Visit report: carton packing plant, end of line 2

They stack cartons by hand and want that to stop. They need a column palletizer that stacks whole layers, with its own conveyors for cartons and pallets. We plan on 30 machines a year for plants like this one.

**Goods.** Cartons are 500 x 230 x 215 mm and weigh 15 kg. Ten make a layer of 1,150 x 1,000 mm and 150 kg. Later layers may be up to 30 mm shorter or narrower. Some patterns need chosen cartons turned a quarter turn. The rate is 10 cartons a minute, two shifts a day.

**Pallets.** Plastic, 1,100 x 1,100 x 150 mm. Loaded, they stand up to 1,500 mm high and weigh up to 1,000 kg.

**Connections.** Cartons arrive from the left at the front, long side along the belt, 850 mm above the floor. Empty pallets come from the plant's dispenser behind the machine, on rollers 665 mm high. Full ones leave straight ahead at the front, at the same height. The supply is 380 V, 50 Hz, 10 kW, and air at 0.6 MPa.

**Room.** 6.2 m along the carton line, 4.5 m along the pallet line, 4.5 m clear height. The hall is dry and has carton dust. The crane that sets the machine down limits it to 3.5 tonnes.

**Safety.** The plant puts up the fence and light curtain. The machine must stop itself if its lift overruns or a lifting member fails. Fitters must be able to lock whatever is raised before they reach under it.

**Service.** Two fitters with hand tools look after the whole hall. Wearing parts should come from any bearing and drives dealer.

Our maker is a fabrication shop that cuts, folds and welds steel. It won't make moulds, patterns or press tools for this number.

**Design reasoning**

**What one layer asks for**

Ten cartons a minute means a layer every 60 s. The lift carries 150 kg and has to clear a load whose top is 665 + 1,500 = 2,165 mm above the floor. Cartons come in at 850 mm, so most of the lifting happens after the layer is complete.

The first question is how cartons get from the line into rows. A right-angle transfer would leave each carton's long side pointing along the layer's travel, and nearly every carton would then need turning. A 90 degree belt curve brings the long side round with it. Two cartons end to end make a 1,000 mm row, and only the exceptions need turning. For those, a rubber nose swings into the path of the outer front corner and the belt turns the carton round it. A 32 mm cylinder with 50 mm stroke on a 45 mm lever swings the nose 67.5 degrees. I expect 80 to 88 degrees of turn, and a stop at the row's end squares the carton.

Fourteen powered rollers collect the row. A row pusher sweeps it on to a 928 mm deck, which holds four rows (920 mm), while the fifth waits on the rollers. The layer pusher then takes all five. Its bar starts at 950 mm, above the row pusher's bar, which ends at 922 mm, so the two can pass.

**Getting the layer over the pallet**

A floor that parts in the middle would stay over the pallet, and the layer pusher would have to travel 1,500 mm further than its 1,545 mm. I use one sliding apron instead. It is loaded while withdrawn, 2 mm below the deck, then runs out 1,500 mm with the layer. Three plates square the layer, a retaining bar comes down behind it, and the apron withdraws underneath.

The apron is 4 mm stainless steel on five 60 x 30 x 2 mm tubes that span 1,448 mm. An inner tube carries about 530 N. It sags 5WL³/384EI = 2 mm, and 14 mm remains above the layer below when the apron's top is 50 mm over it.

Carton on steel at a friction of 0.4 drags with 150 x 9.81 x 0.4 = 590 N. The apron's 1.1 kW motor at 15:1 gives 89 Nm, or 2,050 N at the 43.2 mm sprocket radius. The pushers' 0.75 kW motors give 2,200 N (layer) and 2,770 N (row).

The carriage descends round the stack, so the retaining bar has to get out of the way. Its guides lean 15 degrees, and 200 mm of stroke draws it back 52 mm. Check valves hold it up when the air is vented. The squaring cylinders have 40 mm bores and push with 750 N. Collars on their guide rods set where they stop. The retaining bar's rods carry the same collars: before fitters reach under the raised bar, they slide them down to the bushes and tighten them. A pin would need a hole that runs through the bush's liner at every stroke.

The row pusher's chains pull 335 mm inside its shaft's bearings. At peak each pulls 2,080 N, which makes 700 Nm, and the drive chain's pull brings that to about 840 Nm. A 25 mm shaft would see 550 MPa; at 35 mm it is 200 MPa, where C45 yields above 300, and daily pushing of four rows makes only 23 MPa. The layer pusher's chains pull within 180 mm of a bearing, so 25 mm sees 194 MPa there.

**One post or two**

With one post, the layer's centre would hang about a metre to the side, and 710 kg would bend the post with some 7 kNm. I put a second post behind the first, and the layer passes between them. Each is a folded channel, 540 x 160 x 5 mm, with its top 3,600 mm above the floor. Base beams run out in front of and behind the pallet station, so the overhang is carried down inside the base.

I estimate the carriage at 560 kg, so 710 kg loaded. Suppose all of it hung over the pallet's centre, 1.18 m from the lifting chains. That is 8.2 kNm, or 10.5 kN on each rail block with two rails and blocks 390 mm apart. Size 45 profile rails have blocks rated at about 60 kN. Their seats are milled after the post is welded, and shims fill the width between the rails.

Without counterweights the hoist needs 710 x 9.81 x 0.0772 = 538 Nm. Full balance would add another 340 kg to the machine. I settle on 186 kg of steel in each post, which leaves 256 Nm. A 3 kW motor at 40:1 gives 759 Nm and lifts at 0.29 m/s. A 50 mm top shaft drives both chains; its twist over 1,870 mm lets the rear side lag by about 0.4 mm. The chains are 16B with 60 kN breaking load, against 7 kN if one carries everything. Jack screws level them.

A sprung roller on each lifting run trips if the chain slackens or breaks. Overtravel switches trip 45 mm before the rubber buffers. For work underneath, a 25 mm bolt in each post goes under the carriage. Each counterweight runs on two rods, with a collar waiting at the foot of each; slid up under the weight and tightened, the two hold it.

**Pallets**

Rollers of 76 x 3 mm tube stand at 152.4 mm pitch, so at least six carry a pallet, even across the gap between the two conveyors: 1.6 kN each, about 25 MPa. Chains link the station's twelve to a 0.75 kW motor that gives 2,900 N at the roller surface. On the outfeed, three rollers have 0.09 kW motors inside, which keeps chain and cover off that conveyor. Each gives 380 N.

**How it is made**

At 30 a year nearly everything is laser-cut, folded, sawn or turned, then welded or bolted. Frames are painted S235, and the plates that cartons slide over are stainless 304. Drive shafts are C45 bright bar. Chains, sprockets, flange bearings, 6204 bearings and gear motors are catalogue parts, as the two fitters need. Turning, and milling the 2.4 m rail seats, are beyond our maker and need a subcontractor.

The carriage's cables climb in ducts inside the front post and cross over in a drag chain, with an air hose beside them. The table's cables lie in a tray and pass through its bulkheads; the portal's and the rear locking bolt's cross in a floor duct, and the rear chain switch's lead follows the head beam. Eight inverters sit in a cabinet in front of the front post.

The front post goes up first on the welded base, then top shaft, pallet station and carriage, and the rear post closes the frame. The posts are dowelled once they are set true. Outfeed, table and curve follow as units. Slotted idler mounts tension the long chains with hand tools.

**Check against the brief**

- Rate: a straight row takes about 8 s. Four pushed rows, 6 s for the fifth and 10 s for the layer pusher's trip make 48 s against 60 s. The carriage's own cycle is about 25 s; loading adds 10 s, a change of pallets (1,982 mm at 0.19 m/s) 11 s. To be tested, above all with turned cartons.
- Turned cartons: to be tested; the last few degrees depend on the row stop.
- Layer of 150 kg: met in every drive above.
- Smaller layers: met. The side plates can close 40 mm further, and end plate and retaining bar together 82 mm; 30 mm is asked.
- Loaded height: met. With the carriage at its upper switch, its lowest chain shoes are at 2,384 mm, which passes a load 1,719 mm high.
- Loaded mass: met at the station, at 25 of 235 MPa and with 2,900 N against 490 N of drag. On the outfeed, a rolling drag of 290 to 490 N faces the motor rollers, so one alone, with 380 N, may not restart a load that has stopped. Evenly spread, the three would leave only one under the pallet for about 120 mm near the end of travel. The one nearest the station therefore stands two places closer to the exit. The outer two are 914 mm apart, less than the pallet's 1,100 mm, so at least two push with 760 N once the load has left the station. To be tested.
- Connections: met, at 850 and 665 mm.
- Room: met, at 5.49 x 4.10 m of 6.2 x 4.5 m. The posts are 3.6 m high, but the carriage's cable mast reaches 3.94 m of the 4.5 m at the upper buffers.
- Mass: estimated at 2,850 kg of the crane's 3,500 kg; to be weighed.
- Supply: the motors total 7.5 kW at their shafts and don't all work at full load together. Peak input is to be measured against the 10 kW. Air: met, 0.6 MPa squares with 750 N against 590 N of drag.
- Stopping: met for an overrun (the brake takes 38 of the 45 mm) and a broken chain (the other holds 7 of its 60 kN); missed if the gearbox, brake or top shaft fails, because both chains share them and nothing else catches the carriage. It needs spring-closed brakes on both rails, set off by its own speed; their force and the jolt to the posts have to be worked out. A counterweight whose chain breaks drops up to 1.8 m inside its post, and needs a buffer there. Nobody may stand below until the bolts or props are in.
- Locking: met for the carriage at one height only, with the apron at 1,610 mm (3.5 kN some 70 mm out on each bolt, 160 of 235 MPa); missed at all others. There it needs a prop at each post, put in from outside; what the props stand on, how long they are and what keeps them in place have to be worked out. Met for the raised retaining bar, which trapped air alone would hold, and for the counterweights, which would hang on the chains alone: each has its pair of collars. An M6 screw tightened with 10 Nm pulls with about 8 kN, so at a friction of 0.1 a collar holds at least 2 x 8,000 x 0.1 = 1.6 kN, and a pair 3.2 kN. A counterweight asks for 186 x 9.81 = 1.8 kN, the 10 kg bar for 0.1 kN, or 0.85 kN if its cylinder pushes too.
- Service: partly missed. Bearings, chains, sprockets and gear motors come from a dealer. The curved belt, its nose rollers and bead holders, the acetal shoes and the squaring cylinders with their longer rods are made to order, so the plant should keep spares. Hand tools won't do for the belt, which is hot-spliced in place, or the 62 kg hoist motor. Will it accept that?
- Two shifts: the life of chains, bearings, brakes and belt isn't shown; I have to work it out before release.
- Dust: bearings are sealed and rail blocks have wipers; how often eyes and filters need cleaning is to be tested.

The model that follows has no rail brakes, props or counterweight buffers. I won't release it until all are in, the wearing parts' lives are worked out and the plant has accepted the spares, splicing and lifting gear.

design.py (build123d, millimetres) builds the pieces and their assembly, and ends with product, the parts list, where each made piece names the folder of its shop programs. Its other words: bodies: what moves as one, the first standing still; joins: how the copies of a body hold; joints: a tree, each at 0 in the pose drawn; stops: copies that meet at the end of a range; loops: pins that close a linkage; couples: gears, screws, belts and cables; cables: drawn only; order: each copy with the way it comes from, and how far; show: about six seconds of the product at work; stands: false if it is held, hung or bolted down; mounted: what a wall, door or bench holds; carries: the load of its use; yearly: how many are made in a year; spec: the ratings, loads, sizes and flows of such a product; drives: what moves each axis; tools: tool points with their payload. Part 1 of 7:

FILE: design.py
"""Low-infeed column layer palletizer for cartons.

Cartons come round a belt curve on to row rollers. Two pushers sweep them over a table on to the apron of a
carriage, which two chains hoist between a front and a rear post. The apron carries the layer over the pallet
and withdraws under it; two zones of rollers take the pallet out. Empty pallets come in under the portal, from the
line's own dispenser and feed conveyor.
"""
from contextlib import contextmanager
from math import asin, atan2, cos, degrees, hypot, pi, radians, sin, tan

from build123d import *


X, Y, Z = Vector(1, 0, 0), Vector(0, 1, 0), Vector(0, 0, 1)
CUT = Mode.SUBTRACT
FRONT, REAR = SIDES = (1, -1)
MID = 1020  # y of the line along which the layer travels
LEVEL = 850  # top of belt, row rollers and deck
CLEAR = {3: 3.4, 4: 4.5, 5: 5.5, 6: 6.6, 8: 9, 10: 11, 12: 13.5, 14: 15.5, 16: 17.5, 20: 22}  # ISO 273 medium
SENSOR_D, SENSOR_PITCH = 18, 1  # barrel sensors M18 x 1
PORT, ROUND_PORT = (150, 50), 25  # cable holes; each has a grommet
KEYS = {18: (6, 6, 3.5), 25: (8, 7, 4), 35: (10, 8, 5), 50: (14, 9, 5.5)}  # DIN 6885 by shaft: width, height, depth in the shaft
LEAD_IN, SPARE_SCREW = 0.5, 6  # chamfer on the ends of shafts; screws that stand in the holes for optional brackets and clips

# ISO 606 chains: pitch, roller, tooth width, plate height, width over the pins, teeth of their sprockets
LIFT_CHAIN = (25.4, 15.88, 16, 21, 36, 19)  # 16B-1
PUSH_CHAIN = (15.875, 10.16, 9, 14.7, 20, 17)  # 10B-1
PALLET_CHAIN = (12.7, 8.51, 7, 11.8, 17, 16)  # 08B-1
ROW_CHAIN = (9.525, 6.35, 5, 8.2, 13, 12)  # 06B-1
LIFT_R, PUSH_R = (c[0] / 2 / sin(pi / c[5]) for c in (LIFT_CHAIN, PUSH_CHAIN))
CHAIN_PLAY = 0.6  # over the tooth tips, on the side that isn't loaded

# Tubes: width, height, wall
TUBE_BASE, TUBE_100, TUBE_80 = (120, 200, 5), (100, 100, 5), (80, 80, 3)
TUBE_LEG, TUBE_50, TUBE_40 = (50, 100, 4), (50, 50, 4), (40, 40, 2)
PLATE_T, BRACKET_T, THIN_T = 15, 4, 3  # plates of base and posts, brackets, panels

# Base
BASE_X, BASE_Y, TIE_X, SOLE_X = (-430, 1900), 80, (-350, 380), (-330, 1400)
SOLE, ANCHOR_PITCH = (160, 270), 200
BASE_TOP = PLATE_T + TUBE_BASE[1]
FOOT_X, FOOT_Y = (-330, 600), (-42, 202)
FOOT_BOLTS = [(x, y) for x in (-300, 110, 570) for y in (-20, 180)]
DOWEL, DOWEL_AT = (12, 30), [(x, BASE_Y) for x in (-300, 570)]  # reamed through foot and pad once the posts are set true
DUCT_T, TRAY, TRAY_AT, FLOOR_DUCT, FLOOR_DUCT_AT = 2, (170, 40, 900), (850, 120), (90, 40), (418, 52)  # cable ways: width, depth, length; y or x, z

# Posts; the rear one stands exactly behind the front one
HEIGHT, POST_W, POST_D, POST_T, CAP_T = 3600, 540, 160, 5, 6
POST_Z = (BASE_TOP + 2 * PLATE_T, HEIGHT - CAP_T)
GUSSET = [(270, 300), (325, POST_Z[0]), (540, POST_Z[0]), (540, 330), (455, 740), (335, 1045), (270, 1045)]
GUSSET_HOLES = [(360, 858, 60), (372, 745, 92), (392, 592, 148), (412, 390, 184)]
GUSSET_T, GUSSET_Y, GUSSET_SCREWS = 12, (26, 128), [(285, z) for z in (510, 620, 765, 890)]
POST_SCREWS = [(224, z) for z in (516, 1516)]
RAIL_X, RAIL_W, RAIL_BAR_X, RAIL_PITCH, RAIL_SCREWS = 215, 45, (170, 265), 105, 23  # size 45 profile rail
RAIL_SEAT, SEAT_W, RUN_OUT = 2, 54, 10  # milled after welding; the rail is pushed against its right edge
RAIL_Y = POST_D - RAIL_SEAT
BLOCK_L, BLOCK_H, BLOCK_HOLES, BLOCK_Z = 140, 60, (100, 80), (1780, 2170)
STOP_BLOCK, STOP_PITCH, BUFFER, BUFFER_PITCH, BUFFER_Y, STRIKER = (90, 76, 50), 56, (40, 30), 45, 57, (90, 20)
HEAD_Z, HEAD_PLATE, HEAD_HOLES = 3440, (110, 220), (56, 170)
SWITCH_X, SWITCH_HOLES, SWITCH_BOLT_Z, SWITCH_DROP, SWITCH_REACH = 138, (32, 44), (3300, 773), 140, 158  # each trips 45 before its buffers; the brake stops the hoist in 38
LOCK_AT, LOCK_D, LOCK_REACH, LOCK_STROKE, LOCK_HOLES = (140, 1668), 25, 196, 40, 58  # a bolt in each post goes under the saddle for work below the carriage
CHAIN_SWITCH_Z, SWITCH_PAD = 3150, (100, 70)  # a sprung roller leans on the run that carries the carriage, and swings over if it slackens or breaks
CHAIN_SWITCH, CHAIN_SWITCH_HOLES, CHAIN_SWITCH_FOOT, CHAIN_SWITCH_GLAND = (80, 40, 44), (60, 30), 10, 20  # EN 50041 housing
CHAIN_LEVER, CHAIN_LEVER_A, CHAIN_LEVER_X, CHAIN_ROLLER_D = 50, 240, -55, 50  # as the taut chain holds it, 20 degrees past its switching point
POST_DUCT, DUCT_Z, LONG_DUCT, SHORT_DUCT = (60, 28), 640, (-10, 1230, 2), (60, 490, 1)  # width, depth; x, length, how many stand on one another
POST_PORT, MOTOR_PORT, MOTOR_SLOT = (30, 560), (-195, 3330), (44, 36)  # cable holes in the web: x, z
POST_EARTH = (130, 450)

# Hoist
SHAFT_X, SHAFT_Z, SHAFT_D, SHAFT_Y = -85, 3500, 50, (-222, 2 * MID - 7)
CHAIN_Y, IDLER_Z, IDLER_BORE = 85, 340, 16
IDLER_SLOT, IDLER_SPACER_D, DOUBLER = 44, 60, (140, 110, 10)  # the slot takes up a chain's slack
CHAIN_WELL = (90, 46)  # a window in the post's foot takes the lift chain as its idler is set down
MOTOR_SLOT_L = 17  # lets a gear motor move 4 each way
BIG_BEARING, SMALL_BEARING = (50, 143, 111, 16, 55, 70, 14), (25, 95, 70, 14, 36, 38, 10)  # UCF210, UCF205: bore, square, holes, flange, height, ring, bolt
GEARBOX_Y, GEARBOX_DEPTH, MOTOR_OFFSET = -30, 190, 27
TORQUE_T, TORQUE_SCREWS, TORQUE_PIN = 20, [(0, -125), (80, -125)], (50, -340)
LIFT_ANCHOR, PUSH_ANCHOR = (76, 100, 33, 25.5), (36, 60, 32, 24)  # width, length, depth, back to chain
LIFT_ANCHOR_HOLES, PUSH_ANCHOR_HOLES = (56, 70), 36
OUTPUT_L, OUTPUT_PLAY = GEARBOX_DEPTH + 26, 0.2  # the hollow output floats so far between the shaft's washer and its spacer
LIFT_ARM_Z, LIFT_ARM_W, LIFT_ARM_H, LUG_H = 1975, 84, 136, 130
LIFT_TAKE_UP, JACK_PITCH, JACK_X, JACK_L = 13, 60, -16, 55  # two jack screws set each anchor by half a pitch either way, so that the chains share the load
WEIGHT_W, WEIGHT_H, SLAB_T, CORE, WEIGHT_LOW = 180, 1040, 50, (60, 40), 460
WEIGHT_ROD_D, WEIGHT_RODS, SHOE_T, SHOE_W, SHOE_PLAY = 20, [(-76, 92), (130, 92)], 15, 198, 0.4  # the shoes stand proud of the steel, and alone can meet the post
SHOE_SCREW_X = (-70, 70)
SHOE_SCREWS = [(x, y) for x in SHOE_SCREW_X for y in (-45, 45)]

# Carriage, at the height at which it is drawn
SADDLE_T, SADDLE_X, SADDLE_Z, SADDLE_SHIM, SADDLE_Y = 20, (5, 285), (1685, 2265), 2, RAIL_Y + BLOCK_H  # the shims are chosen to fill the width between the rails
SIDE_Y, SIDE_T, KEEL_Z, BROW_Z, PEAK_Z = SADDLE_Y + SADDLE_T + SADDLE_SHIM, 8, 1525, 1785, 2260
TAIL_X, TIP_X = -983, 2116
SIDE_OUTLINE = [(TAIL_X, 1423), (-760, 1400), (-380, 1400), (-150, KEEL_Z), (TIP_X, KEEL_Z), (TIP_X, BROW_Z), (1104, BROW_Z), (567, PEAK_Z), (200, PEAK_Z), (TAIL_X, 1609)]
INNER_Y = SIDE_Y + SIDE_T
SPAN = 2 * (MID - INNER_Y)
STRIP_X, STRIP_H = (300, 1820), 40
CROSS_TUBES = [(-60, 2020), (-480, 1455)]
BEAM_W, BEAM_H = BROW_Z - KEEL_Z, 76
TRACK, TRACK_X, TRACK_Z = (45, 36, 6), (-830, 1850), 1650
TRACK_SCREWS, TRACK_SCREW_OFF = [590 + 280 * k for k in range(-4, 5)], 11  # off the line of the rollers' thrust buttons
TRACK_STOP, TRACK_STOP_SCREW = (34, 30), 22  # length, section; its screw from its face
ROLLER_REACH, ROLLER_STUD, STUD_HOLE, SHIM_T = 30.6, 28, 12.2, 1  # shims set the apron's side play to 0.4
APRON_X, APRON_TOP, APRON_T, APRON_TRAVEL = (593, 1820), 1610, 4, 1500
CHEEK_Y, CHEEK_T, CHEEK_Z = 286, 10, (1578, 1672)
APRON_RIB, APRON_RIBS, ROLLER_X, ROLLER_D = (60, 30, 2), 5, (740, 1085, 1430, 1775), 32
DRIVE_D, APRON_SHAFT_X, APRON_IDLER_X, APRON_CHAIN_Z = 25, -890, 1985, 1555
TAKE_UP_X, TAKE_UP_Z, TAKE_UP_T = (1827, 2075), (1530, 1712), 6
TAKE_UP_SCREWS = [(x, z) for x in (1863, 1935, 2035) for z in (1570, 1690)]
TAKE_UP_TRAVEL, CHAIN_NOTCH = (-6.5, 13), (30, 65, 24)  # over a pitch, so that two links can come out; the chains then run into notches of the tip beam
SHOE_X, SHOE_RUN = (856, 1692), -22
HOIST_LOAD, OVERRUN = APRON_TOP - (LEVEL - 2), 55  # to be loaded, the apron stops 2 under the deck, clear of switch and buffers
HOIST_DOWN, HOIST_UP = HOIST_LOAD + OVERRUN, 940
RAIL_Z = (SADDLE_Z[0] - HOIST_DOWN - BUFFER[1], SADDLE_Z[1] + HOIST_UP + BUFFER[1])
RAIL_HOLES = [sum(RAIL_Z) / 2 + RAIL_PITCH * (k - RAIL_SCREWS // 2) for k in range(RAIL_SCREWS)]
STOP_Z = (RAIL_Z[0] - STOP_BLOCK[2] / 2, RAIL_Z[1] + STOP_BLOCK[2] / 2)
BUMPER = (20, 20)
TRAY_PORT, REAR_PORTS = (385, 1995), [(-412, 1455), (-560, 1720)]  # cable holes: x, z
APRON_ANCHOR_X = 1020
FLAG, BEARING_PAD = 30, (110, 12)
APRON_SWITCH = (APRON_ANCHOR_X - APRON_TRAVEL, CHEEK_Z[0] - FLAG / 2 - 3)  # between the chain's runs; it sees the flag when the apron is withdrawn
LAYER_EYE, EYE_PORT, EYE_PORT_D, EYE_SLOT = (770, 1735), 44, 14, (8, 60, 65)  # the slot: width, length, from the eye
SIDE_SCREWS = [(554, 1675), (659, 1675), (684, 1735)]

# Squaring plates and retaining bar: ISO 15552 cylinders of 40 bore between two guide rods
RAM_X, RAM_Z, RAM_STROKE, RAM_HOLES, RAM_NOSE = 1230, 1710, 200, 38, 82
RAM_PILOT, ROD_PITCH, CHECK_VALVE, RAM_OFFSET = (35, 20), 1.25, 58, RAM_Z - KEEL_Z - BEAM_W / 2
GUIDE_D, GUIDE_PITCH, GUIDE_L, GUIDE_THREAD, RELIEF, TOMMY_HOLE = 20, 560, 330, (12, 14), (1, 2), 12
BUSH, BUSH_FLANGE, BUSH_HOLES = (32, 80), (54, 8), 30.4  # flanged linear bearing of size LMF20L
SQUARE_W, END_PLATE_W, SQUARE_H, SQUARE_T, BACK_BAR = 1120, 900, 160, 3, (640, 40, 15)
SIGHT_D = 30  # the layer eye looks through both side squaring plates
SIDE_STROKE, END_STROKE, COLLAR = 180, 163, (40, 15)  # collars on the guide rods are set to the layer's size, and so centre it
COLLAR_SLIT, COLLAR_SCREW = 1.6, (14.5, 5, BUSH_FLANGE[1] + COLLAR[1] / 2)
HOSE_PORT = (-70, 30)  # beside each cylinder: across, up
# The retaining bar comes down on a slant, so that it draws back 52 from the stack which the carriage must pass
GATE_X, GATE_Z, GATE_TILT = 565, 1668, 15  # its underside when it is down
GATE_BAR, GATE_EDGE, GATE_SET, GATE_SCREWS = (940, 110, 40), 32, 45, (-220, -100, 100, 220)  # length, width, depth; its slots bring the edge up to 45 nearer a shorter layer, between the side plates
GATE_UP = Z.rotate(Axis.Y, -GATE_TILT)
GATE_WALL = Vector(GATE_X, MID, GATE_Z) + GATE_UP * (SQUARE_T + BACK_BAR[2] + RAM_STROKE + RAM_NOSE)

# Drag chain
DRAG, DRAG_X, DRAG_Y, DRAG_R, DRAG_LINK = (40, 80), 296, 88, 78, 50
BOW_Z, BOW_LEG, DRAG_FIXED_Z, DRAG_MOVING_Z = 2874, 895, (1790, 2470), (2200, 2400)
DRAG_FOOT, DRAG_SCREWS = 6, (12, 34)
MAST_Z, MAST_ARM_Z, MAST_T = (2140, 3000), 2200, 3
MAST_X = DRAG_X + 2 * DRAG_R + DRAG[0] / 2 + DRAG_FOOT + TUBE_40[0] / 2
VALVE_AT, POST_BOX, POST_BOX_Z, CAR_BOX, CAR_BOX_X, CAR_BOX_Y, AIR_Z = (358, 2200), (110, 216, 100), 1200, (90, 140, 60), 60, 520, 1150

# Pallet conveyor: chains drive the station's rollers; three of the outfeed's have a motor inside
PALLET_X, PALLET_TOP, ZONE_W, ZONE_L, ZONE_Y = 1170, 665, 1360, 1750, (MID, -962)
PALLET_ROLLER, PALLET_ROLLERS, PALLET_PITCH = (76, 3), 12, 12 * PALLET_CHAIN[0]
FRAME_H, FRAME_FLANGE, FRAME_T, FRAME_Z, FRAME_NOTCH, FRAME_STRAP = 130, 50, 5, 528, (190, 18), (500, 60, 8)
AXLE_Z, AXLE_L = PALLET_TOP - PALLET_ROLLER[0] / 2, ZONE_W - 2 * FRAME_T
PALLET_ROLLER_Y = [PALLET_PITCH * (k - (PALLET_ROLLERS - 1) / 2) for k in range(PALLET_ROLLERS)]
HEAD_RIMS, HEAD_L, HUB_FLANGE, HUB_SPIGOT, HUB_GAP = (14, 33), 46, 4, 22, 3  # from the side frame
BEARING, BALL_TRACK, OUTER_GRIP, AXLE_FIT, AXLE_SEAT = (20, 47, 14), (41, 8), 0.02, 0.04, 22  # 6204 C3: pressed into a seat N7, sliding on its axle
HUB_BORE, AXLE_WASHER_T = 40, 2.8  # a shoulder for the outer ring; washers on the inner rings leave the roller 0.4 of float
LEG_Y, LEG_Z, LEG_PLATE_T, CROSSBAR_Z, STRETCHER_X = 750, 132, 12, (225, 458), 485
ZONE_MOTOR_Z, ZONE_MOTOR_PLATE = 425, (360, 335, 8)
ZONE_RIB_Y, ZONE_RIB_H = 125, 150
MOTOR_ROLLERS, ROLLER_LEAD = (2, 6, 8), (12, 26)  # the lead leaves the axle so far from its end and its axis
CHAIN_COVER, CHAIN_COVER_Z, CHAIN_COVER_SCREWS = 53, (638, 668), [(y, 648) for y in (-762, -305, 305, 762)]
STAND_Y, STAND_W, STAND_T, STAND_TOP, STAND_OUT, STAND_SCREW_Z = 610, 80, 5, 700, 80, (554, 580)
PALLET_GUIDE, PALLET_GUIDE_X, STATION_GUIDE_X, PALLET_GUIDE_Z, ARM_RIB = (28, 2), 608, 572, 772, 45  # at the station the pallet has 8 of play on each side
OUT_GUIDE_L, STATION_GUIDE_L, FLARE, STATION_FLARE = 1730, 1304, (150, 17, 100), (56, 25, 60)  # lead-ins: length, angle, radius
PALLET_EYE_Y, PALLET_EYE_Z, EYE_BRACKET = -490, 715, (40, 596, 740)  # from each zone's middle; it sees the pallet's leading block
PALLET, STOPPER_Y, STOPPER_STROKE, STOPPER_D = (1100, 1100, 150), 425, 50, 40
PORTAL_X, PORTAL_Y, PORTAL_TOP, PORTAL_PANEL_Z = (380, 2090), 2155, 1376, (900, 1340)
PORTAL_EYES, PORTAL_RAIL_Z, PORTAL_VALVE, VALVE_HOLES = [(900, 1175), (1715, 1175)], 1110, (1500, 1030), 36

# Forming table
TABLE_X, TABLE_Y, TABLE_Z, TABLE_FLANGE, TABLE_T, TABLE_LEG_X = (-2990, -640), 425, (470, 705), 55, 5, (-2750, -720)
DECK_END, DECK_LIP_END, DECK_Y, DECK_T, DECK_LIP = -912, -1013, 503, 3, 36  # four rows wait on the deck, the fifth on the rollers
BULKHEAD_T, BULKHEAD_X, CABLE_WAY = 6, (-2563, -1837, -1637, -1100), (1400, 530)
BULKHEAD_FOOT, BULKHEAD_BOLTS = (124, 484, 650), [(x, z) for x in (-50, 50) for z in (502, 633)]
BEAM_SCREWS = [(-2250, 512), (-2150, 512), (-1868, 537), (-1402, 675), *((x, z) for x in (-1251, -1167) for z in (535, 671))]
ROW_ROLLER_D, ROW_ROLLERS, ROW_PITCH, ROW_RIMS, ROW_L = 50, 14, 8 * ROW_CHAIN[0], (10, 25), 720
ROW_ROLLER_Y = [MID + ROW_PITCH * (k - (ROW_ROLLERS - 1) / 2) for k in range(ROW_ROLLERS)]
ROW_AXLE_Z, ROW_MOTOR_GAP, ROW_MOTOR_Z = LEVEL - ROW_ROLLER_D / 2, 5, 687.5
ROW_MOTOR_Y = ROW_ROLLER_Y[ROW_MOTOR_GAP] + ROW_PITCH / 2
SLIDE_D, SLIDER_W, SLIDER_H, SLIDER_HOLES, ARM_T = 35, 90, 34, 70, 10  # SC35 linear bearing units
SLIDER_L, SLIDER_PITCH = 80, 50  # two to a rod, far enough apart to carry the pusher's tilting moment
TABLE_CHAIN_Z, BUMPER_RISE = 630, 32
ROW_HOME, ROW_TRAVEL, ROW_ARM_Y, ROW_SLIDE_Z, ROW_SLIDER_X = -2440, 600, MID - 4 * ROW_PITCH, 745, (-60, 140)
ROW_BAR, ROW_BAR_Z, ROW_BAR_L, ROW_SHAFT_X, ROW_IDLER_X = (30, 60, 2), 892, 980, -2925, -1760
ROW_SHAFT_D, ROW_HUB_D, ROW_KEY_L = 35, 60, 25  # the row pusher's chains pull far inside the shaft's bearings
ROW_BEARING = (ROW_SHAFT_D, 117, 92, 16, 44, 49, 12)  # UCF207: bore, square, holes, flange, height, ring, bolt
IDLER_BEAM, IDLER_BEAM_TOP, IDLER_LUG_END = (60, 40, 4), 522, ROW_IDLER_X + 45  # the cables pass over the beam
LAYER_HOME, LAYER_TRAVEL, LAYER_ARM_Y, LAYER_SLIDE_Z, LAYER_SLIDER_X, LAYER_ANCHOR_X = -2445, 1545, 491, 755, (-285, -118), -140
LAYER_BAR, LAYER_BAR_Z, LAYER_SHAFT_X, LAYER_IDLER_X = (40, 80, 3), 990, -2790, -940
ROW_SLIDE_X, LAYER_SLIDE_X = ((home + x[0] - SLIDER_L / 2 - BUMPER[1], home + travel + x[1] + SLIDER_L / 2 + BUMPER[1])
                              for home, travel, x in ((ROW_HOME, ROW_TRAVEL, ROW_SLIDER_X), (LAYER_HOME, LAYER_TRAVEL, LAYER_SLIDER_X)))
ROW_SLIDE_Y, LAYER_SLIDE_Y = (y - ARM_T / 2 - SLIDER_H for y in (ROW_ARM_Y, LAYER_ARM_Y))
ROW_CHAIN_Y, LAYER_CHAIN_Y = (y + ARM_T / 2 + PUSH_ANCHOR[3] for y in (ROW_ARM_Y, LAYER_ARM_Y))
ROW_DRIVE, ROW_DRIVE_Y, ROW_DRIVE_HOLES, ROW_DRIVE_CHAIN_Y = (-2790, 945), 470, 100, 499
COVER_X, COVER_Y, COVER_TOP, COVER_T, COVER_WINDOW = (-2998, -2825), (-70, 1660), 1070, 2, (-10, 560, 1058)
ROW_STAND_TOP, TABLE_END_TOP, TABLE_END_EAR = COVER_WINDOW[2] - 2, 780, (165, 85)  # the ear's width at its foot and at its top
COVER_SCREWS = [(y, 750) for y in (520, 850, 1190, 1520)]
NIP_GUARD = (110, 82, 230)  # round the row pusher's pinion, behind its motor
GUARD_X, GUARD_Z, GUARD_POST_X, ROW_EYE, TURNER_VALVE = (-2825, -1000), (860, 1060), (-2200, -1200), (-1990, 935), (-2650, 560)

# Worm gear motors: centre distance, half the box, its width, motor diameter and length, flange, its holes, shaft
WORM_63, WORM_50 = (63, 72, 104, 150, 280, 146, 116, 25), (50, 60, 85, 125, 240, 116, 90, 18)

# Belt curve; angles run from its entry
CURVE_AT, SKIRT_R, SKIRT_Z, SKIRT_T = (-3140, 410), (650, 1360), (665, 847), 2
BELT_R, BELT_T, NOSE_D, NOSE_A, BED_A, BED_T = (710, 1304), 3, 50, 2.5, 4, 3
BEAD, BELT_SQUEEZE, EXIT_LIP = (7.7, 5), 1, 72  # on both runs, rollers inside the bead hold the belt out
BEAD_ROLLER_D, HOLDER_A, HOLDER_R, HOLDER_W, HOLDER_HOLES, HOLDER_TOP = 14, (15, 25, 35, 55, 65, 75), 1325, 30, 16, 11.5
RETURN_BAR_D, RETURN_BAR_Z = 12, 782  # between the legs, under the return run
NOSE_Z, BED_Z = LEVEL - BELT_T - NOSE_D / 2, LEVEL - BELT_T - BED_T
NOSE_R, NOSE_BRACKET = (696, 1314), (84, 6)
CURVE_LEG_R, CURVE_LEG_A, CURVE_LEG_Z, BRACE_Z = (677, 1332.8), (10, 40, 50, 80), 180, (372, 610)
WHEEL_D, WHEEL_W, WHEEL_R, WHEEL_PLATE_R = 160, 36, 1268, 1222
WHEEL_Z = NOSE_Z - NOSE_D / 2 - BELT_T - WHEEL_D / 2 + BELT_SQUEEZE
GUIDE_R, GUIDE_A, GUIDE_BAR, GUIDE_Z = (716, 1290), ((2, 58), (2, 89)), (40, 4), 886
CLAMP_A, CLAMP_W, CLAMP_GAP = ((15, 46), (6.5, 45, 85)), 36, (0.25, 0)  # a clamp's corners meet the hollow side of the inner bar
# Cartons run along the outer guide. The turner's nose stands square in the way of one's outer front corner, the belt swings
# the carton round it by 80 to 88 degrees, and the row stop squares it. Its cylinder lies under the bed
TURNER_A, TURNER_R, TURNER_ARM, TURNER_LEVER, TURNER_REACH, TURNER_STROKE = 83, 1330, 85, 45, 220, 50
TURNER_SWING, TURNER_LEAN, TURNER_NOSE = 67.5, 22, (25, 30)  # the cylinder leans so far from the radius
TURNER_T, TURNER_Z, PADDLE_T, PADDLE_Z, PIN_D, PIN_PLAY = 20, 676, 12, 917, 12, 0.05
TURNER_SHAFT_D, TURNER_BUSH, TURNER_PIN = 18, (20, 11, 26, 1), (6, 32)  # bush: diameter, length, flange, its thickness
INFEED_EYE_A, INFEED_EYE_R = 31, 677

# Control cabinet
CABINET_X, CABINET_Y, CABINET_W, CABINET_H, PLINTH_H, SHEET_T = -283, (-545, -95), 800, 1800, 90, 2
DOOR_D, DOOR_GAP, LIP, HINGE_Z, HANDLE_Z, HANDLE_L, DOOR_SWING = 22, 3, 30, (400, 1500), 1475, 460, 120
SCREEN, SCREEN_CUT, SCREEN_Z, LAMP_Z = (204, 148), (192, 138), 1496, 1671
BUTTON_HOLE, BUTTON_PITCH, BUTTON_Z = 22.5, 100, (1332, 1230)
BUTTONS = [(0, LAMP_Z), *((BUTTON_PITCH * (k - 1.5), BUTTON_Z[0]) for k in range(4)), *((BUTTON_PITCH * (k - 1), BUTTON_Z[1]) for k in range(3))]
PLINTH_BOLTS, PLINTH_FOOT, ANCHOR_WAY = [(x, y) for x in (-300, 300) for y in (-470, -140)], (80, 340), 40  # drill and socket reach the anchors through the plinth's top
DOOR_LOCK_Y, DOOR_LOCK_Z, DOOR_LOCK_L, DOOR_LOCK_HOLES, CAM_T, CAM_REACH = -475, (500, 1400), 45, 48, 4, 30  # two hook locks in the right wall
ISOLATOR_DEPTH, ISOLATOR_HOLES, GASKET, GASKET_IN = 53, 48, 18, 8  # the isolator is worked through the left wall
PANEL, PANEL_Z, PANEL_T, PANEL_OFF = (700, 1380), 1050, 3, 25
PANEL_SCREWS = [(x, z) for x in (-320, 320) for z in (-660, 660)]
DIN_RAIL_L, DIN_RAIL_Z, DIN_SCREWS = 640, (1600, 1360, 1080, 490), (-310, 310)  # IEC 60715 top-hat rail 35 x 7.5
INVERTER_AT, RESISTOR_AT, BOARD_AT = (-220, 770), (-70, 770), (150, 770)
BOARD, BOARD_HOLES, BOARD_T, STANDOFF_D, BRAKES = (150, 90), (140, 80), 2, 4.2, 5
BRAKE_X, BOARD_SUPPLY_X, TERMINAL_Y = [-38 + 23 * k for k in range(BRAKES)], -55, 38  # on the board: its relays, its feed, its two rows of terminals
FAN_Z, FAN_CUT, CABLE_SLOT, CABLE_SLOT_Z, GLAND_AT = (330, 1620), 124, (420, 60), 300, (355, -490)
EARTH_Y, EARTH_Z, DOOR_EARTH, CLINCH_D = -400, 560, (-280, 560), 6.4  # earth studs on the left wall and the door
MAINS_GLAND, PLUG_AT, PLUG_D, COUPLING_AT, COUPLING_D = (-260, 190), (-543, 130), 70, (-680, 270), 24

# What the machine works on
CARTON, FLAT_CARTON, TABLE_LAYER_X = (230, 500, 215), (250, 490, 150), -1970
INFEED_A, INFEED_R, INFEED_RUN = (64, 16), 1128, 190


def across(side, y):
    """The y of a front part's twin on the given side."""
    return MID - side * (MID - y)


def grid(width, height, x=0, y=0):
    """The corners of a hole pattern."""
    return [(x + i * width / 2, y + j * height / 2) for i in (-1, 1) for j in (-1, 1)]


def polar(r, angle, z=0):
    return Vector(r * cos(radians(angle)), r * sin(radians(angle)), z)


def middle(pair):
    return sum(pair) / 2


def extent(pair):
    return pair[1] - pair[0]


def about(size, centre=0):
    return centre - size / 2, centre + size / 2


# ---------------------------------------------------------------- features


def block(x, y, z, mode=Mode.ADD):
    """A box between three pairs of coordinates."""
    with Locations((middle(x), middle(y), middle(z))):
        Box(*(abs(extent(pair)) for pair in (x, y, z)), mode=mode)


def boss(d, way, length, *starts, mode=Mode.ADD):
    """Cylinders that run from each start along a way."""
    with Locations(*(Plane(start, z_dir=way) for start in starts)):
        Cylinder(d / 2, length, align=(Align.CENTER, Align.CENTER, Align.MIN), mode=mode)


def drill(d, way, depth, *starts):
    boss(d, way, depth, *starts, mode=CUT)


def holes(d, *centres):
    """Round holes in the open sketch."""
    with Locations(*centres):
        Circle(d / 2, mode=CUT)


def panel(u, v, r=0, mode=Mode.ADD):
    """A rectangle between two pairs of coordinates in the open sketch, with corners of radius r."""
    with Locations((middle(u), middle(v))):
        if r:
            RectangleRounded(extent(u), extent(v), r, mode=mode)
        else:
            Rectangle(extent(u), extent(v), mode=mode)


def slot(d, length, *centres, rotation=0):
    with Locations(*centres):
        SlotOverall(length, d, rotation=rotation, mode=CUT)


def hexagon(flats, z):
    with BuildSketch(Plane.XY.offset(z[0])) as section:
        RegularPolygon(flats / 2, 6, major_radius=False)
    extrude(section.sketch, extent(z))


def turned(*points):
    """Revolves an outline of (radius, z) about z."""
    with BuildSketch(Plane.XZ) as half:
        Polygon(*points, align=None)
    revolve(half.sketch, Axis.Z)


def tube(size, length):
    """A hollow section that stands on z = 0."""
    w, h, wall = size
    with BuildSketch() as section:
        RectangleRounded(w, h, 2 * wall)
        RectangleRounded(w - 2 * wall, h - 2 * wall, wall, mode=CUT)
    extrude(section.sketch, length)


def bend_radius(t):
    return t if t < 6 else 1.5 * t


def folded(plane, path, t, length):
    """Sheet that follows a path of square corners, lies to its left, and runs half its length each way from the plane."""
    points = [Vector(*p) for p in path]
    lefts = [Z.cross((b - a).normalized()) * t for a, b in zip(points, points[1:])]
    inner = [points[0] + lefts[0], *(p + a + b for p, a, b in zip(points[1:], lefts, lefts[1:])), points[-1] + lefts[-1]]
    with BuildSketch(plane) as section:
        Polygon(*points, *inner[::-1], align=None)
        for p, q, a, b in zip(points[1:], inner[1:], lefts, lefts[1:]):
            for corner, outside in ((p, a.cross(b).Z > 0), (q, a.cross(b).Z < 0)):
                fillet(section.vertices().sort_by_distance(corner)[0], bend_radius(t) + t * outside)
    extrude(section.sketch, length / 2, both=True)


def channel(plane, width, depth, t, length):
    """A folded U whose back lies on the plane's x axis."""
    folded(plane, [(-width / 2, depth), (-width / 2, 0), (width / 2, 0), (width / 2, depth)], t, length)


def pan(width, height, depth, t):
    """A tray with four flanges and relieved corners; its outer face lies on z = 0."""
    relief = 2 * (bend_radius(t) + 1.5 * t)
    channel(Plane.XZ, width, depth, t, height - relief)
    channel(Plane.YZ, height, depth, t, width - relief)


def arc_band(r, z, angles):
    """A ring segment about z, between two angles from the x axis."""
    with BuildSketch(Plane.XZ.rotated((0, 0, angles[0]))) as section:
        panel(r, z)
    revolve(section.sketch, Axis.Z, extent(angles))


def shaft_keyway(d, length, z):
    """A closed keyway on the +x side of a shaft along z."""
    width, _, depth = KEYS[d]
    with BuildSketch(Plane.YZ.offset(d / 2 - depth)) as outline:
        with Locations((0, z)):
            SlotOverall(length, width, rotation=90)
    extrude(outline.sketch, depth, mode=CUT)


def keyed_bore(d, z):
    """A bore along z with its keyway on the +x side."""
    width, height, depth = KEYS[d]
    drill(d, Z, extent(z), (0, 0, z[0]))
    block((0, d / 2 + height - depth + 0.3), about(width), z, CUT)


def tip_radius(chain):
    return chain[0] / 2 / sin(pi / chain[5]) + chain[1] / 3


def teeth(chain, *heights):
    """Toothed rims about z."""
    pitch, roller, width, _, _, count = chain
    seat, flank = 0.505 * roller, radians(25)
    with BuildSketch() as gap:
        Circle(seat)
        lip = [(-seat * sin(flank), seat * cos(flank)), (roller * 0.6 * cos(flank) - seat * sin(flank), seat * cos(flank) + roller * 0.6 * sin(flank))]
        Polygon(*lip, *((x, -y) for x, y in lip[::-1]), align=None)
    for z in heights:
        with BuildSketch(Plane.XY.offset(z - width / 2)) as rim:
            Circle(tip_radius(chain))
            with PolarLocations(pitch / 2 / sin(pi / count), count, 180 / count):
                add(gap.sketch, mode=CUT)
        extrude(rim.sketch, width)


def hull(centres, r):
    """The outline of a band round equal wheels."""
    with BuildSketch() as band:
        if len(centres) == 2:
            SlotCenterPoint((centres[0] + centres[1]) / 2, centres[1], 2 * r)
        else:
            Polygon(*centres, align=None)
            offset(amount=r)
    return band.sketch


def chain_loop(chain, *centres, loaded=None):
    """A roller chain in the xy plane round sprockets listed anticlockwise; loaded: the way in which it bears on each.
    Its links are drawn as one band, with a window between each two rollers"""
    pitch, roller, tooth, high, wide, count = chain
    r, centres = pitch / 2 / sin(pi / count), [Vector(*c) for c in centres]
    seats = [c - way * (CHAIN_PLAY - 0.05) for c, way in zip(centres, loaded)] if loaded else centres
    extrude(hull(centres, r + high / 2), wide / 2, both=True)
    extrude(hull(centres, r - high / 2), wide / 2, both=True, mode=CUT)
    extrude(hull(seats, tip_radius(chain) + (CHAIN_PLAY if loaded else 0.05)), tooth / 2 + 1, both=True, mode=CUT)
    windows = []
    for a, b in zip(centres, centres[1:] + centres[:1]):
        way = (b - a).normalized()
        windows += [Plane(a + way * pitch * k + way.cross(Z) * r, x_dir=way) for k in range(1, int((b - a).length / pitch))]
    with Locations(*windows):
        Box(pitch - roller * 0.8, high + 2, tooth + 1, mode=CUT)


def motor_body(d, length, start, way, box_way):
    """A finned motor with its fan cowl, grille and terminal box."""
    frame = Plane(start, x_dir=box_way, z_dir=way)
    with BuildSketch(frame) as ribbed:
        Circle(d * 0.43)
        with PolarLocations(d * 0.445, 16, 11.25):
            Rectangle(d * 0.07, d * 0.035)
    extrude(ribbed.sketch, length * 0.5)
    boss(d, way, length * 0.06, start)
    with BuildSketch(Plane(start, x_dir=box_way, z_dir=box_way.cross(way))) as cowl:
        Polygon((0, length * 0.48), (d / 2, length * 0.48), (d / 2, length * 0.93), (d * 0.41, length), (d * 0.37, length), (d * 0.37, length - 6), (0, length - 6), align=None)
    revolve(cowl.sketch, Axis(start, way))
    with Locations(frame * Pos(0, 0, length - 4)):
        with GridLocations(d * 0.13, 1, 5, 1):
            Box(d * 0.04, d * 0.46, 5)
    with BuildSketch(Plane(frame.origin + box_way * d * 0.4, x_dir=way.cross(box_way), z_dir=box_way)) as box:
        panel(about(d * 0.6), (length * 0.08, length * 0.08 + d * 0.7), d * 0.05)
    extrude(box.sketch, d * 0.4)


# ---------------------------------------------------------------- standard parts

CAP_HEADS = {3: (5.5, 2.5), 4: (7, 3), 5: (8.5, 4), 6: (10, 5), 8: (13, 6), 10: (16, 8), 12: (18, 10)}  # ISO 4762: head, key
HEX_HEADS = {5: (8, 3.5, 4.7), 6: (10, 4, 5.2), 8: (13, 5.3, 6.8), 10: (16, 6.4, 8.4), 12: (18, 7.5, 10.8), 14: (21, 8.8, 12.8), 16: (24, 10, 14.8), 20: (30, 12.5, 18)}  # ISO 4017, 4032: flats, head, nut
WASHER_T, LOCK_WASHER_T = {6: 1.6, 8: 2, 16: 3}, 3.4


def make_screw(d, length):
    head, key = CAP_HEADS[d]
    with BuildPart() as screw:
        boss(head, Z, d, (0, 0, 0))
        boss(d, -Z, length, (0, 0, 0))
        with BuildSketch(Plane.XY.offset(d)):
            RegularPolygon(key / 2, 6, major_radius=False)
        extrude(amount=-d * 0.55, mode=CUT)
    return screw.part


def make_bolt(d, length):
    flats, head, _ = HEX_HEADS[d]
    with BuildPart() as bolt:
        hexagon(flats, (0, head))
        boss(d, -Z, length, (0, 0, 0))
    return bolt.part


def make_nut(d):
    flats, _, height = HEX_HEADS[d]
    with BuildPart() as nut:
        hexagon(flats, (0, height))
        drill(d, Z, height, (0, 0, 0))
    return nut.part


def make_lock_nut(d):
    """ISO 7040."""
    flats, _, height = HEX_HEADS[d]
    with BuildPart() as nut:
        hexagon(flats, (0, height))
        turned((0, height), (flats * 0.47, height), (flats * 0.4, height + d * 0.3), (0, height + d * 0.3))
        drill(d, Z, height + d, (0, 0, 0))
    return nut.part


def make_clinch_nut():
    with BuildPart() as nut:
        turned((2.5, -0.9), (CLINCH_D / 2, -0.9), (CLINCH_D / 2, 0), (4.35, 0), (4.35, 2), (2.5, 2))
    return nut.part


def make_washer(bore, d, t):
    with BuildPart() as washer:
        boss(d, Z, t, (0, 0, 0))
        drill(bore, Z, t, (0, 0, 0))
    return washer.part


def make_grommet(width, height):
    """Clip-in edge grommet; its rim bears on z = 0."""
    with BuildPart() as grommet:
        for grow, z, mode in ((5, (0, 2), Mode.ADD), (0, (-SIDE_T, 0), Mode.ADD), (-2, (-SIDE_T, 2), CUT)):
            with BuildSketch(Plane.XY.offset(z[0])):
                if width > height:
                    SlotOverall(width + grow, height + grow)
                else:
                    Circle((width + grow) / 2)
            extrude(amount=extent(z), mode=mode)
    return grommet.part


def make_earth_stud():
    """Weld stud M6 with its ring lug and nut as one part"""
    with BuildPart() as stud:
        turned((0, 0), (8, 0), (8, 4), (6, 4), (6, 8), (3, 8), (3, 16), (0, 16))
        hexagon(HEX_HEADS[6][0], (8, 8 + HEX_HEADS[6][2]))
    return stud.part


def make_set_screw(d, length):
    with BuildPart() as screw:
        turned((0, 0), (d / 2, 0), (d / 2, 0.6 - length), (d / 2 - 0.6, -length), (0, -length))
        with BuildSketch():
            RegularPolygon(d / 4, 6, major_radius=False)
        extrude(amount=-length * 0.39, mode=CUT)
    return screw.part


def make_key(d, length):
    """DIN 6885 A, as it lies in a shaft along z."""
    width, height, depth = KEYS[d]
    with BuildPart() as key:
        with BuildSketch(Plane.YZ.offset(d / 2 - depth)):
            SlotOverall(length, width, rotation=90)
        extrude(amount=height)
    return key.part


def make_shoulder_screw(length=12.2):
    """ISO 7379, 12 x 12, M10, at its longest; the shoulder stands on z = 0."""
    with BuildPart() as screw:
        turned((0, -10), (5, -10), (5, 0), (PIN_D / 2 - 0.02, 0), (PIN_D / 2 - 0.02, length), (9, length), (9, length + 9), (0, length + 9))
        with BuildSketch(Plane.XY.offset(length + 9)):
            RegularPolygon(3, 6, major_radius=False)
        extrude(amount=-5, mode=CUT)
    return screw.part


def make_pin(d, length):
    """A dowel or spring pin with tapered ends."""
    with BuildPart() as pin:
        turned((0, 0), (d * 0.4, 0), (d / 2, d / 10), (d / 2, length - d / 10), (d * 0.4, length), (0, length))
    return pin.part


def make_star_knob():
    """DIN 6336 with a stud M6 x 16; its hub bears on z = 0."""
    with BuildPart() as knob:
        with BuildSketch(Plane.XY.offset(10)):
            Circle(18)
            with PolarLocations(20, 7):
                Circle(5, mode=CUT)
        extrude(amount=13)
        boss(14, Z, 10, (0, 0, 0))
        boss(6, -Z, 16, (0, 0, 0))
    return knob.part


def make_stop_collar():
    """Slit clamping collar with a buffer nose, whose face lies on z = 0."""
    (d, width), nose = COLLAR, BUSH_FLANGE[1]
    with BuildPart() as collar:
        boss(BUSH[0], Z, nose, (0, 0, 0))
        boss(d, Z, width, (0, 0, nose))
        drill(GUIDE_D, Z, nose + width, (0, 0, 0))
        block((0, d / 2), about(COLLAR_SLIT), (0, nose + width), CUT)
        drill(CAP_HEADS[6][0] + 0.5, Y, d, COLLAR_SCREW)
        drill(CLEAR[6], -Y, COLLAR_SCREW[1], COLLAR_SCREW)
        drill(6, -Y, d, COLLAR_SCREW)
    return collar.part


def make_turner_bush():
    """Its flange bears on z = 0."""
    (d, length, flange, thick), bore = TURNER_BUSH, TURNER_SHAFT_D + 0.08
    with BuildPart() as bush:
        turned((bore / 2, thick), (flange / 2, thick), (flange / 2, 0), (d / 2 + 0.02, 0), (d / 2 + 0.02, 0.5 - length), (d / 2 - 0.4, -length), (bore / 2, -length))
    return bush.part


def make_lock_body():
    """Guide of a locking bolt, with its detent and its switch; the flange lies on z = 0."""
    with BuildPart() as body:
        with BuildSketch():
            RectangleRounded(44, LOCK_HOLES + 16, 8)
            holes(CLEAR[6], *((0, y) for y in about(LOCK_HOLES)))
        extrude(amount=6)
        boss(40, Z, LOCK_STROKE + 14, (0, 0, 0))
        block((-44, 0), about(24), (14, 40))
        drill(LOCK_D + 0.1, Z, LOCK_STROKE + 14, (0, 0, 0))
        drill(LOCK_D + 5.2, Z, LOCK_STROKE + 6, (0, 0, 4))
    return body.part


def make_lock_bolt():
    """Drawn out; it goes in toward -z."""
    r, knob = LOCK_D / 2, 2 * LOCK_STROKE + 16
    with BuildPart() as bolt:
        turned((0, -LOCK_REACH), (r - 2, -LOCK_REACH), (r, 3 - LOCK_REACH), (r, knob), (17, knob), (17, knob + 12), (14, knob + 15), (0, knob + 15))
        boss(LOCK_D + 5, Z, 6, (0, 0, LOCK_STROKE + 4))
    return bolt.part


def make_standoff():
    with BuildPart() as standoff:
        boss(STANDOFF_D, Z, 12, (0, 0, 0))
        drill(3, Z, 12, (0, 0, 0))
    return standoff.part


def make_bearing_inner_ring():
    """Its balls and their cage are drawn with it, as a ridge"""
    with BuildPart() as ring:
        boss(28.6, Z, BEARING[2], (0, 0, 0))
        boss(BALL_TRACK[0], Z, BALL_TRACK[1], (0, 0, (BEARING[2] - BALL_TRACK[1]) / 2))
        drill(BEARING[0], Z, BEARING[2], (0, 0, 0))
    return ring.part


def make_bearing_outer_ring():
    with BuildPart() as ring:
        boss(BEARING[1], Z, BEARING[2], (0, 0, 0))
        drill(28.7, Z, BEARING[2], (0, 0, 0))
        drill(BALL_TRACK[0] + 0.1, Z, BALL_TRACK[1] + 0.1, (0, 0, (BEARING[2] - BALL_TRACK[1] - 0.1) / 2))
    return ring.part


def make_bearing_housing(size):
    bore, square, pitch, flange, height, ring, bolt = size
    with BuildPart() as housing:
        with BuildSketch():
            RectangleRounded(square, square, (square - pitch) / 2)
            holes(bolt + 2, *grid(pitch, pitch))
        extrude(amount=flange)
        turned((0, 0), (pitch * 0.53, 0), (pitch * 0.53, flange), (pitch * 0.48, height * 0.72), (0, height * 0.72))
        drill(ring + 0.1, Z, height, (0, 0, 0))
    return housing.part


def make_bearing_insert(size):
    bore, _, _, _, height, ring, _ = size
    with BuildPart() as insert:
        boss(ring, Z, height - 2, (0, 0, 2))
        drill(bore, Z, height, (0, 0, 0))
        drill(8 if bore > 30 else 6, Y, ring, (0, 0, height * 0.87))
    return insert.part


def make_sprocket(chain, bore, hub, length, screw):
    """Finished bore and keyway, hardened teeth; the hub points to +z."""
    with BuildPart() as sprocket:
        teeth(chain, 0)
        boss(hub, Z, length, (0, 0, chain[2] / 2))
        keyed_bore(bore, (-chain[2] / 2, chain[2] / 2 + length))
        drill(screw, Y, hub, (0, 0, chain[2] / 2 + length * 0.6))
    return sprocket.part


def make_idler_rim(chain):
    with BuildPart() as rim:
        teeth(chain, 0)
        drill(30.1, Z, chain[2], (0, 0, -chain[2] / 2))
    return rim.part


def make_idler_ring(chain):
    width = chain[2] + 9
    with BuildPart() as ring:
        boss(30, Z, width, (0, 0, -width / 2))
        drill(IDLER_BORE + 0.2, Z, width, (0, 0, -width / 2))
    return ring.part


def make_lift_chain():
    with BuildPart() as chain:
        chain_loop(LIFT_CHAIN, (0, 0), (0, IDLER_Z - SHAFT_Z), loaded=(X, -X))
    return chain.part


def make_push_chain(length):
    with BuildPart() as chain:
        chain_loop(PUSH_CHAIN, (0, 0), (length, 0), loaded=(Y, Y))
    return chain.part


def make_short_chain(size, *centres):
    with BuildPart() as chain:
        chain_loop(size, *centres)
    return chain.part


def make_lift_anchor():
    """Takes both ends of a lift chain, which runs along y; its back lies on z = 0. The end links' pins are left out"""
    width, length, depth, reach = LIFT_ANCHOR
    with BuildPart() as anchor:
        block(about(width), about(length), (0, depth))
        block(about(LIFT_CHAIN[4] + 0.2), about(length), (reach - LIFT_CHAIN[3] / 2 - 0.05, depth), CUT)
        drill(10, Z, depth, *grid(*LIFT_ANCHOR_HOLES))
    return anchor.part


def make_push_anchor():
    """Takes both ends of a 10B chain, which runs along x; its back lies on z = 0. The end links' pins are left out"""
    width, length, depth, reach = PUSH_ANCHOR
    with BuildPart() as anchor:
        block(about(length), about(width), (0, depth))
        block(about(length), about(PUSH_CHAIN[3] + 0.1), (reach - PUSH_CHAIN[4] / 2 - 0.1, depth), CUT)
        drill(8, Z, 12.5, *((x, 0, 0) for x in about(PUSH_ANCHOR_HOLES)))
    return anchor.part


def rail_section(play=0.0):
    half = [(22.5, -play), (22.5, 12), (15, 18), (15, 24), (22.5, 29), (22.5, 34), (18, 38 + play)]
    with BuildSketch() as section:
        Polygon(*((x + play, y) for x, y in half), *((-x - play, y) for x, y in half[::-1]), align=None)
    return section.sketch


def make_rail():
    with BuildPart() as rail:
        extrude(rail_section(), extent(RAIL_Z))
        drill(14, Y, 38, *((0, 0, z - RAIL_Z[0]) for z in RAIL_HOLES))
        drill(20, Y, 17, *((0, 21, z - RAIL_Z[0]) for z in RAIL_HOLES))
    return rail.part


def make_rail_block():
    with BuildPart() as runner:
        block(about(86), (9.5, BLOCK_H - 2), about(BLOCK_L))
        block(about(120), (BLOCK_H - 22, BLOCK_H), about(100))
        extrude(rail_section(0.05), BLOCK_L / 2, both=True, mode=CUT)
        drill(12, -Y, 22, *((x, BLOCK_H, z) for x, z in grid(*BLOCK_HOLES)))
    return runner.part


def make_slider():
    """Linear ball bearing unit for a rod along x; its face lies on z = 0."""
    with BuildPart() as slider:
        with BuildSketch(Plane.YZ):
            w, h = SLIDER_W / 2, 2 * SLIDER_H
            Polygon((-w, 0), (w, 0), (w, -h * 0.8), (w * 0.5, -h), (-w * 0.5, -h), (-w, -h * 0.8), align=None)
            holes(SLIDE_D + 0.06, (0, -SLIDER_H))
        extrude(amount=SLIDER_L / 2, both=True)
        drill(8, -Z, 18, *grid(SLIDER_PITCH, SLIDER_HOLES))
    return slider.part


def make_guide_bush():
    """Its flange bears on z = 0."""
    (d, length), (flange, thick), bore = BUSH, BUSH_FLANGE, GUIDE_D + 0.1
    with BuildPart() as bush:
        turned((bore / 2, thick), (flange / 2, thick), (flange / 2, 0), (d / 2, 0), (d / 2, thick - length + 1), (d / 2 - 1, thick - length), (bore / 2, thick - length))
        drill(CLEAR[5], Z, thick, *grid(BUSH_HOLES, BUSH_HOLES))
    return bush.part


def make_track_roller():
    """Sealed stud roller with a thrust button; its shoulder lies on z = 0. Its outer ring is drawn with the stud"""
    with BuildPart() as roller:
        turned((0, -ROLLER_STUD), (6, -ROLLER_STUD), (6, 0), (10, 0), (10, 5), (ROLLER_D / 2, 5), (ROLLER_D / 2, 27), (6, 27), (6, ROLLER_REACH), (0, ROLLER_REACH))
    return roller.part


def make_buffer(size, stud):
    with BuildPart() as buffer:
        boss(size[0], Z, size[1], (0, 0, 0))
        fillet(buffer.edges().sort_by(Axis.Z)[-1], size[0] / 10)
        boss(stud, -Z, stud * 1.5 if stud > 6 else stud, (0, 0, 0))
    return buffer.part


def make_tube_plug():
    """Its head bears on z = 0. Its barbs are drawn as a plain shank"""
    d, wall = PALLET_GUIDE
    with BuildPart() as plug:
        turned((0, 7), (d * 0.2, 7), (d * 0.4, 4.5), (d / 2, 2), (d / 2, 0), (d / 2 - wall + 0.02, 0), (d / 2 - wall + 0.02, -11), (d / 2 - wall - 1, -12), (0, -12))
    return plug.part


def make_levelling_foot(lug=False):
    """The lug points to +y and takes an M12 floor anchor."""
    with BuildPart() as foot:
        turned((0, 0), (50, 0), (50, 14), (44, 22), (20, 34), (16, 44), (10, 44), (10, 180), (0, 180))
        if lug:
            block(about(40), (0, 95), (0, 8))
            drill(CLEAR[12], Z, 8, (0, 74, 0))
    return foot.part


def make_levelling_stud():
    with BuildPart() as foot:
        turned((0, 0), (16, 0), (16, 8), (10, 14), (10, 220), (0, 220))
    return foot.part

def make_hoist_gear_motor():
    """The output runs along y; the back of the gearbox lies on y = 0."""
    with BuildPart() as case:
        with BuildSketch(Plane.XZ):
            panel((-90, 142), (-165, 93), 8)
        extrude(amount=GEARBOX_DEPTH - 14)
        for x in ((-90, -48), (100, 142)):
            block(x, (-GEARBOX_DEPTH, -110), (-150, -105), CUT)
        boss(150, -Y, GEARBOX_DEPTH - 4, (0, 0, 0))
        boss(104, -Y, GEARBOX_DEPTH, (0, 0, 0))
        boss(22, -Y, GEARBOX_DEPTH - 8, (118, 0, 0), (MOTOR_OFFSET, 0, -130))  # oil plugs
        motor_body(188, 345, (MOTOR_OFFSET, -GEARBOX_DEPTH / 2 - 8, -165), -Z, -Y)
        boss(26, -X, 22, (MOTOR_OFFSET - 50, -225, -230))  # cable gland
        drill(70.2, -Y, GEARBOX_DEPTH, (0, 0, 0))
        drill(12, -Y, 26, *((x, 0, z) for x, z in TORQUE_SCREWS))
    return case.part


def make_hoist_output():
    with BuildPart() as output:
        boss(70, Z, OUTPUT_L, (0, 0, 0))
        keyed_bore(SHAFT_D, (0, OUTPUT_L))
        drill(8, Y, SHAFT_D, (0, 0, GEARBOX_DEPTH + 18))
    return output.part


def worm_points(size):
    """The top of the terminal box and the back of the gearbox, in the motor's own axes."""
    centres, half, width, d, length = size[:5]
    return Vector(half + length * 0.08 + d * 0.35, centres, 30 + width / 2 + d * 0.8), 30 + width


def make_worm_gear_motor(size):
    """The flange lies on z = 0, the motor points to +x."""
    centres, half, width, d, length, flange, pitch, shaft = size
    with BuildPart() as case:
        with BuildSketch():
            RectangleRounded(flange, flange, 12)
            holes(8, *grid(pitch, pitch))
        extrude(amount=12)
        boss(half * 1.5, Z, 30, (0, 0, 0))
        with BuildSketch(Plane.XY.offset(30)):
            panel((-half, half), (-half, centres + half * 0.55), 10)
        extrude(amount=width)
        motor_body(d, length, (half, centres, 30 + width / 2), X, Z)
        drill(shaft * 1.6 + 0.2, Z, 30 + width, (0, 0, 0))
    return case.part


def make_hollow_output():
    shaft, back = WORM_63[7], worm_points(WORM_63)[1]
    with BuildPart() as output:
        boss(shaft * 1.6, Z, back - 10, (0, 0, 26))
        keyed_bore(shaft, (26, back + 16))
        drill(6, Y, shaft, (0, 0, back + 9))
    return output.part


def make_stub_output(shaft, back, reach, key_z):
    with BuildPart() as output:
        boss(shaft * 1.6, Z, back - 2, (0, 0, 2))
        boss(shaft, -Z, reach + 2, (0, 0, 2))
        shaft_keyway(shaft, 22, -key_z)
    return output.part


def make_row_pusher_gear_motor():
    """In-line helical gear motor; its flange lies on z = 0."""
    with BuildPart() as case:
        with BuildSketch():
            RectangleRounded(130, 130, 14)
            holes(8, *grid(ROW_DRIVE_HOLES, ROW_DRIVE_HOLES))
        extrude(amount=12)
        turned((0, 12), (50, 12), (66, 50), (66, 140), (0, 140))
        motor_body(130, 300, (0, 0, 140), Z, Y)
        drill(DRIVE_D * 1.6 + 0.2, Z, 100, (0, 0, 0))
    return case.part


def make_air_cylinder(stroke, rod=16, checks=False):
    """Its front face lies on z = 0 and the rod leaves toward -z. With a rod of 16 it is ISO 15552, 40 bore."""
    length = 105 + stroke
    with BuildPart() as cylinder:
        for z in ((0, 30), (length - 30, length)):
            with BuildSketch(Plane.XY.offset(z[0])):
                RectangleRounded(54 + rod - 16, 54 + rod - 16, 6)
            extrude(amount=30)
        boss(46 + rod - 16, Z, length, (0, 0, 0))
        boss(9, Z, length, *grid(RAM_HOLES + rod - 16, RAM_HOLES + rod - 16))
        boss(14, Y, 38 + (rod - 16) / 2, (0, 0, 15), (0, 0, length - 15))  # push-in fittings
        if checks:  # pilot-operated check valves keep the air in when the supply is vented
            for z in (15, length - 15):
                block(about(24), (27, CHECK_VALVE - 10), about(24, z))
                boss(14, Y, CHECK_VALVE, (0, 0, z))
        drill(max(40, rod + 4), Z, stroke + 45, (0, 0, 30))
        if rod < RAM_PILOT[0]:
            boss(RAM_PILOT[0], -Z, RAM_PILOT[1], (0, 0, 0))
        drill(rod + 0.1, -Z, 30 + RAM_PILOT[1], (0, 0, 30))
        drill(6, Z, 16, *grid(RAM_HOLES + rod - 16, RAM_HOLES + rod - 16))
    return cylinder.part


def make_piston_rod():
    """Drawn in; its shoulder stands RAM_NOSE before the cylinder's face."""
    with BuildPart() as rod:
        boss(39.9, Z, 45, (0, 0, 30 + RAM_STROKE))
        boss(16, Z, RAM_NOSE + 30 + RAM_STROKE, (0, 0, -RAM_NOSE))
        boss(GUIDE_THREAD[0], -Z, GUIDE_THREAD[1], (0, 0, -RAM_NOSE))
    return rod.part


def make_stopper_plunger():
    with BuildPart() as plunger:
        boss(STOPPER_D, -Z, STOPPER_STROKE + 30 + 165, (0, 0, 30 + STOPPER_STROKE))
        chamfer(plunger.edges().sort_by(Axis.Z)[0], 3)
        boss(STOPPER_D + 3.9, Z, 45, (0, 0, 30 + STOPPER_STROKE))
    return plunger.part


def make_turner_cylinder():
    """32 bore; its rear eye stands about z, the rod leaves toward +x."""
    with BuildPart() as cylinder:
        boss(28, Z, 12, (0, 0, 0))
        block((0, 26), about(20), (0, 12))
        boss(38, X, TURNER_STROKE + 90, (24, 0, 6))
        boss(12, Z, 30, (36, 0, 6), (TURNER_STROKE + 102, 0, 6))  # push-in fittings
        drill(PIN_D + PIN_PLAY, Z, 12, (0, 0, 0))
        drill(32, X, TURNER_STROKE + 30, (54, 0, 6))
        drill(12.1, X, 30, (TURNER_STROKE + 84, 0, 6))
    return cylinder.part


def make_turner_rod():
    with BuildPart() as rod:
        boss(31.9, X, 30, (54, 0, 6))
        boss(12, X, TURNER_REACH - 100, (84, 0, 6))
        block((TURNER_REACH - 20, TURNER_REACH), about(16), (0, 12))
        boss(28, Z, 12, (TURNER_REACH, 0, 0))
        drill(PIN_D + PIN_PLAY, Z, 12, (TURNER_REACH, 0, 0))
    return rod.part


def make_barrel_sensor(nose):
    """Its lock nut bears on z = 0; it looks toward -z."""
    with BuildPart() as sensor:
        boss(SENSOR_D, Z, nose + 22, (0, 0, -nose))
        hexagon(24, (0, 4))
        boss(12, Z, 10, (0, 0, 22))
    return sensor.part


CHAIN_ROLLER_AT = X * CHAIN_LEVER_X + polar(CHAIN_LEVER, CHAIN_LEVER_A)


def make_chain_switch():
    """Position switch with its back on z = 0 and its gland toward +x. Its lever and roller are drawn with the housing"""
    (length, width, depth), chain = CHAIN_SWITCH, CHAIN_Y - POST_T - PLATE_T
    with BuildPart() as switch:
        block(about(length), about(width), (0, depth))
        with Locations(*((x, y, CHAIN_SWITCH_FOOT + depth / 2) for x, y in grid(length, width))):
            Box(34, 22, depth, mode=CUT)
        drill(CLEAR[5], Z, CHAIN_SWITCH_FOOT, *((x, y, 0) for x, y in grid(*CHAIN_SWITCH_HOLES)))
        block((CHAIN_LEVER_X - 14, -length / 2), about(width - 4), (4, depth))
        boss(CHAIN_SWITCH_GLAND, X, CHAIN_SWITCH_GLAND, (length / 2, 0, depth / 2))
        boss(12, Z, chain - 7 - depth, (CHAIN_LEVER_X, 0, depth))
        with BuildSketch(Plane.XY.offset(chain - 13)):
            with Locations((X * CHAIN_LEVER_X + CHAIN_ROLLER_AT) / 2):
                SlotCenterToCenter(CHAIN_LEVER, 16, rotation=CHAIN_LEVER_A)
        extrude(amount=6)
        boss(8, Z, 2, CHAIN_ROLLER_AT + Z * (chain - 7))
        boss(CHAIN_ROLLER_D, Z, 10, CHAIN_ROLLER_AT + Z * (chain - 5))
    return switch.part


def make_sprocket_head():
    """Roller head with two rims and, next to the side frame, a seat for a 6204; z runs from the side frame."""
    d, wall = PALLET_ROLLER
    with BuildPart() as head:
        turned((0, HUB_GAP), (26.5, HUB_GAP), (26.5, HEAD_L - HUB_FLANGE), (d / 2, HEAD_L - HUB_FLANGE), (d / 2, HEAD_L), (d / 2 - wall, HEAD_L), (d / 2 - wall, HEAD_L + HUB_SPIGOT), (0, HEAD_L + HUB_SPIGOT))
        teeth(PALLET_CHAIN, *HEAD_RIMS)
        drill(HUB_BORE, Z, HEAD_L + HUB_SPIGOT, (0, 0, 0))
        drill(BEARING[1] - OUTER_GRIP, Z, BEARING[2], (0, 0, HUB_GAP))
    return head.part


def make_row_roller():
    with BuildPart() as roller:
        boss(27, Z, 34, (0, 0, 3))
        teeth(ROW_CHAIN, *ROW_RIMS)
        boss(ROW_ROLLER_D, Z, ROW_L - 38, (0, 0, 35))
        drill(ROW_ROLLER_D - 3, Z, ROW_L - 78, (0, 0, 55))
        drill(15.1, Z, ROW_L, (0, 0, 0))
    return roller.part


def make_motor_roller():
    d, wall = PALLET_ROLLER
    with BuildPart() as roller:
        boss(d, Z, AXLE_L - HUB_GAP - 22, (0, 0, 22))
        drill(d - 2 * wall, Z, AXLE_L - HUB_GAP - 82, (0, 0, 52))
        drill(BEARING[0] + 0.1, Z, AXLE_L, (0, 0, 0))
    return roller.part
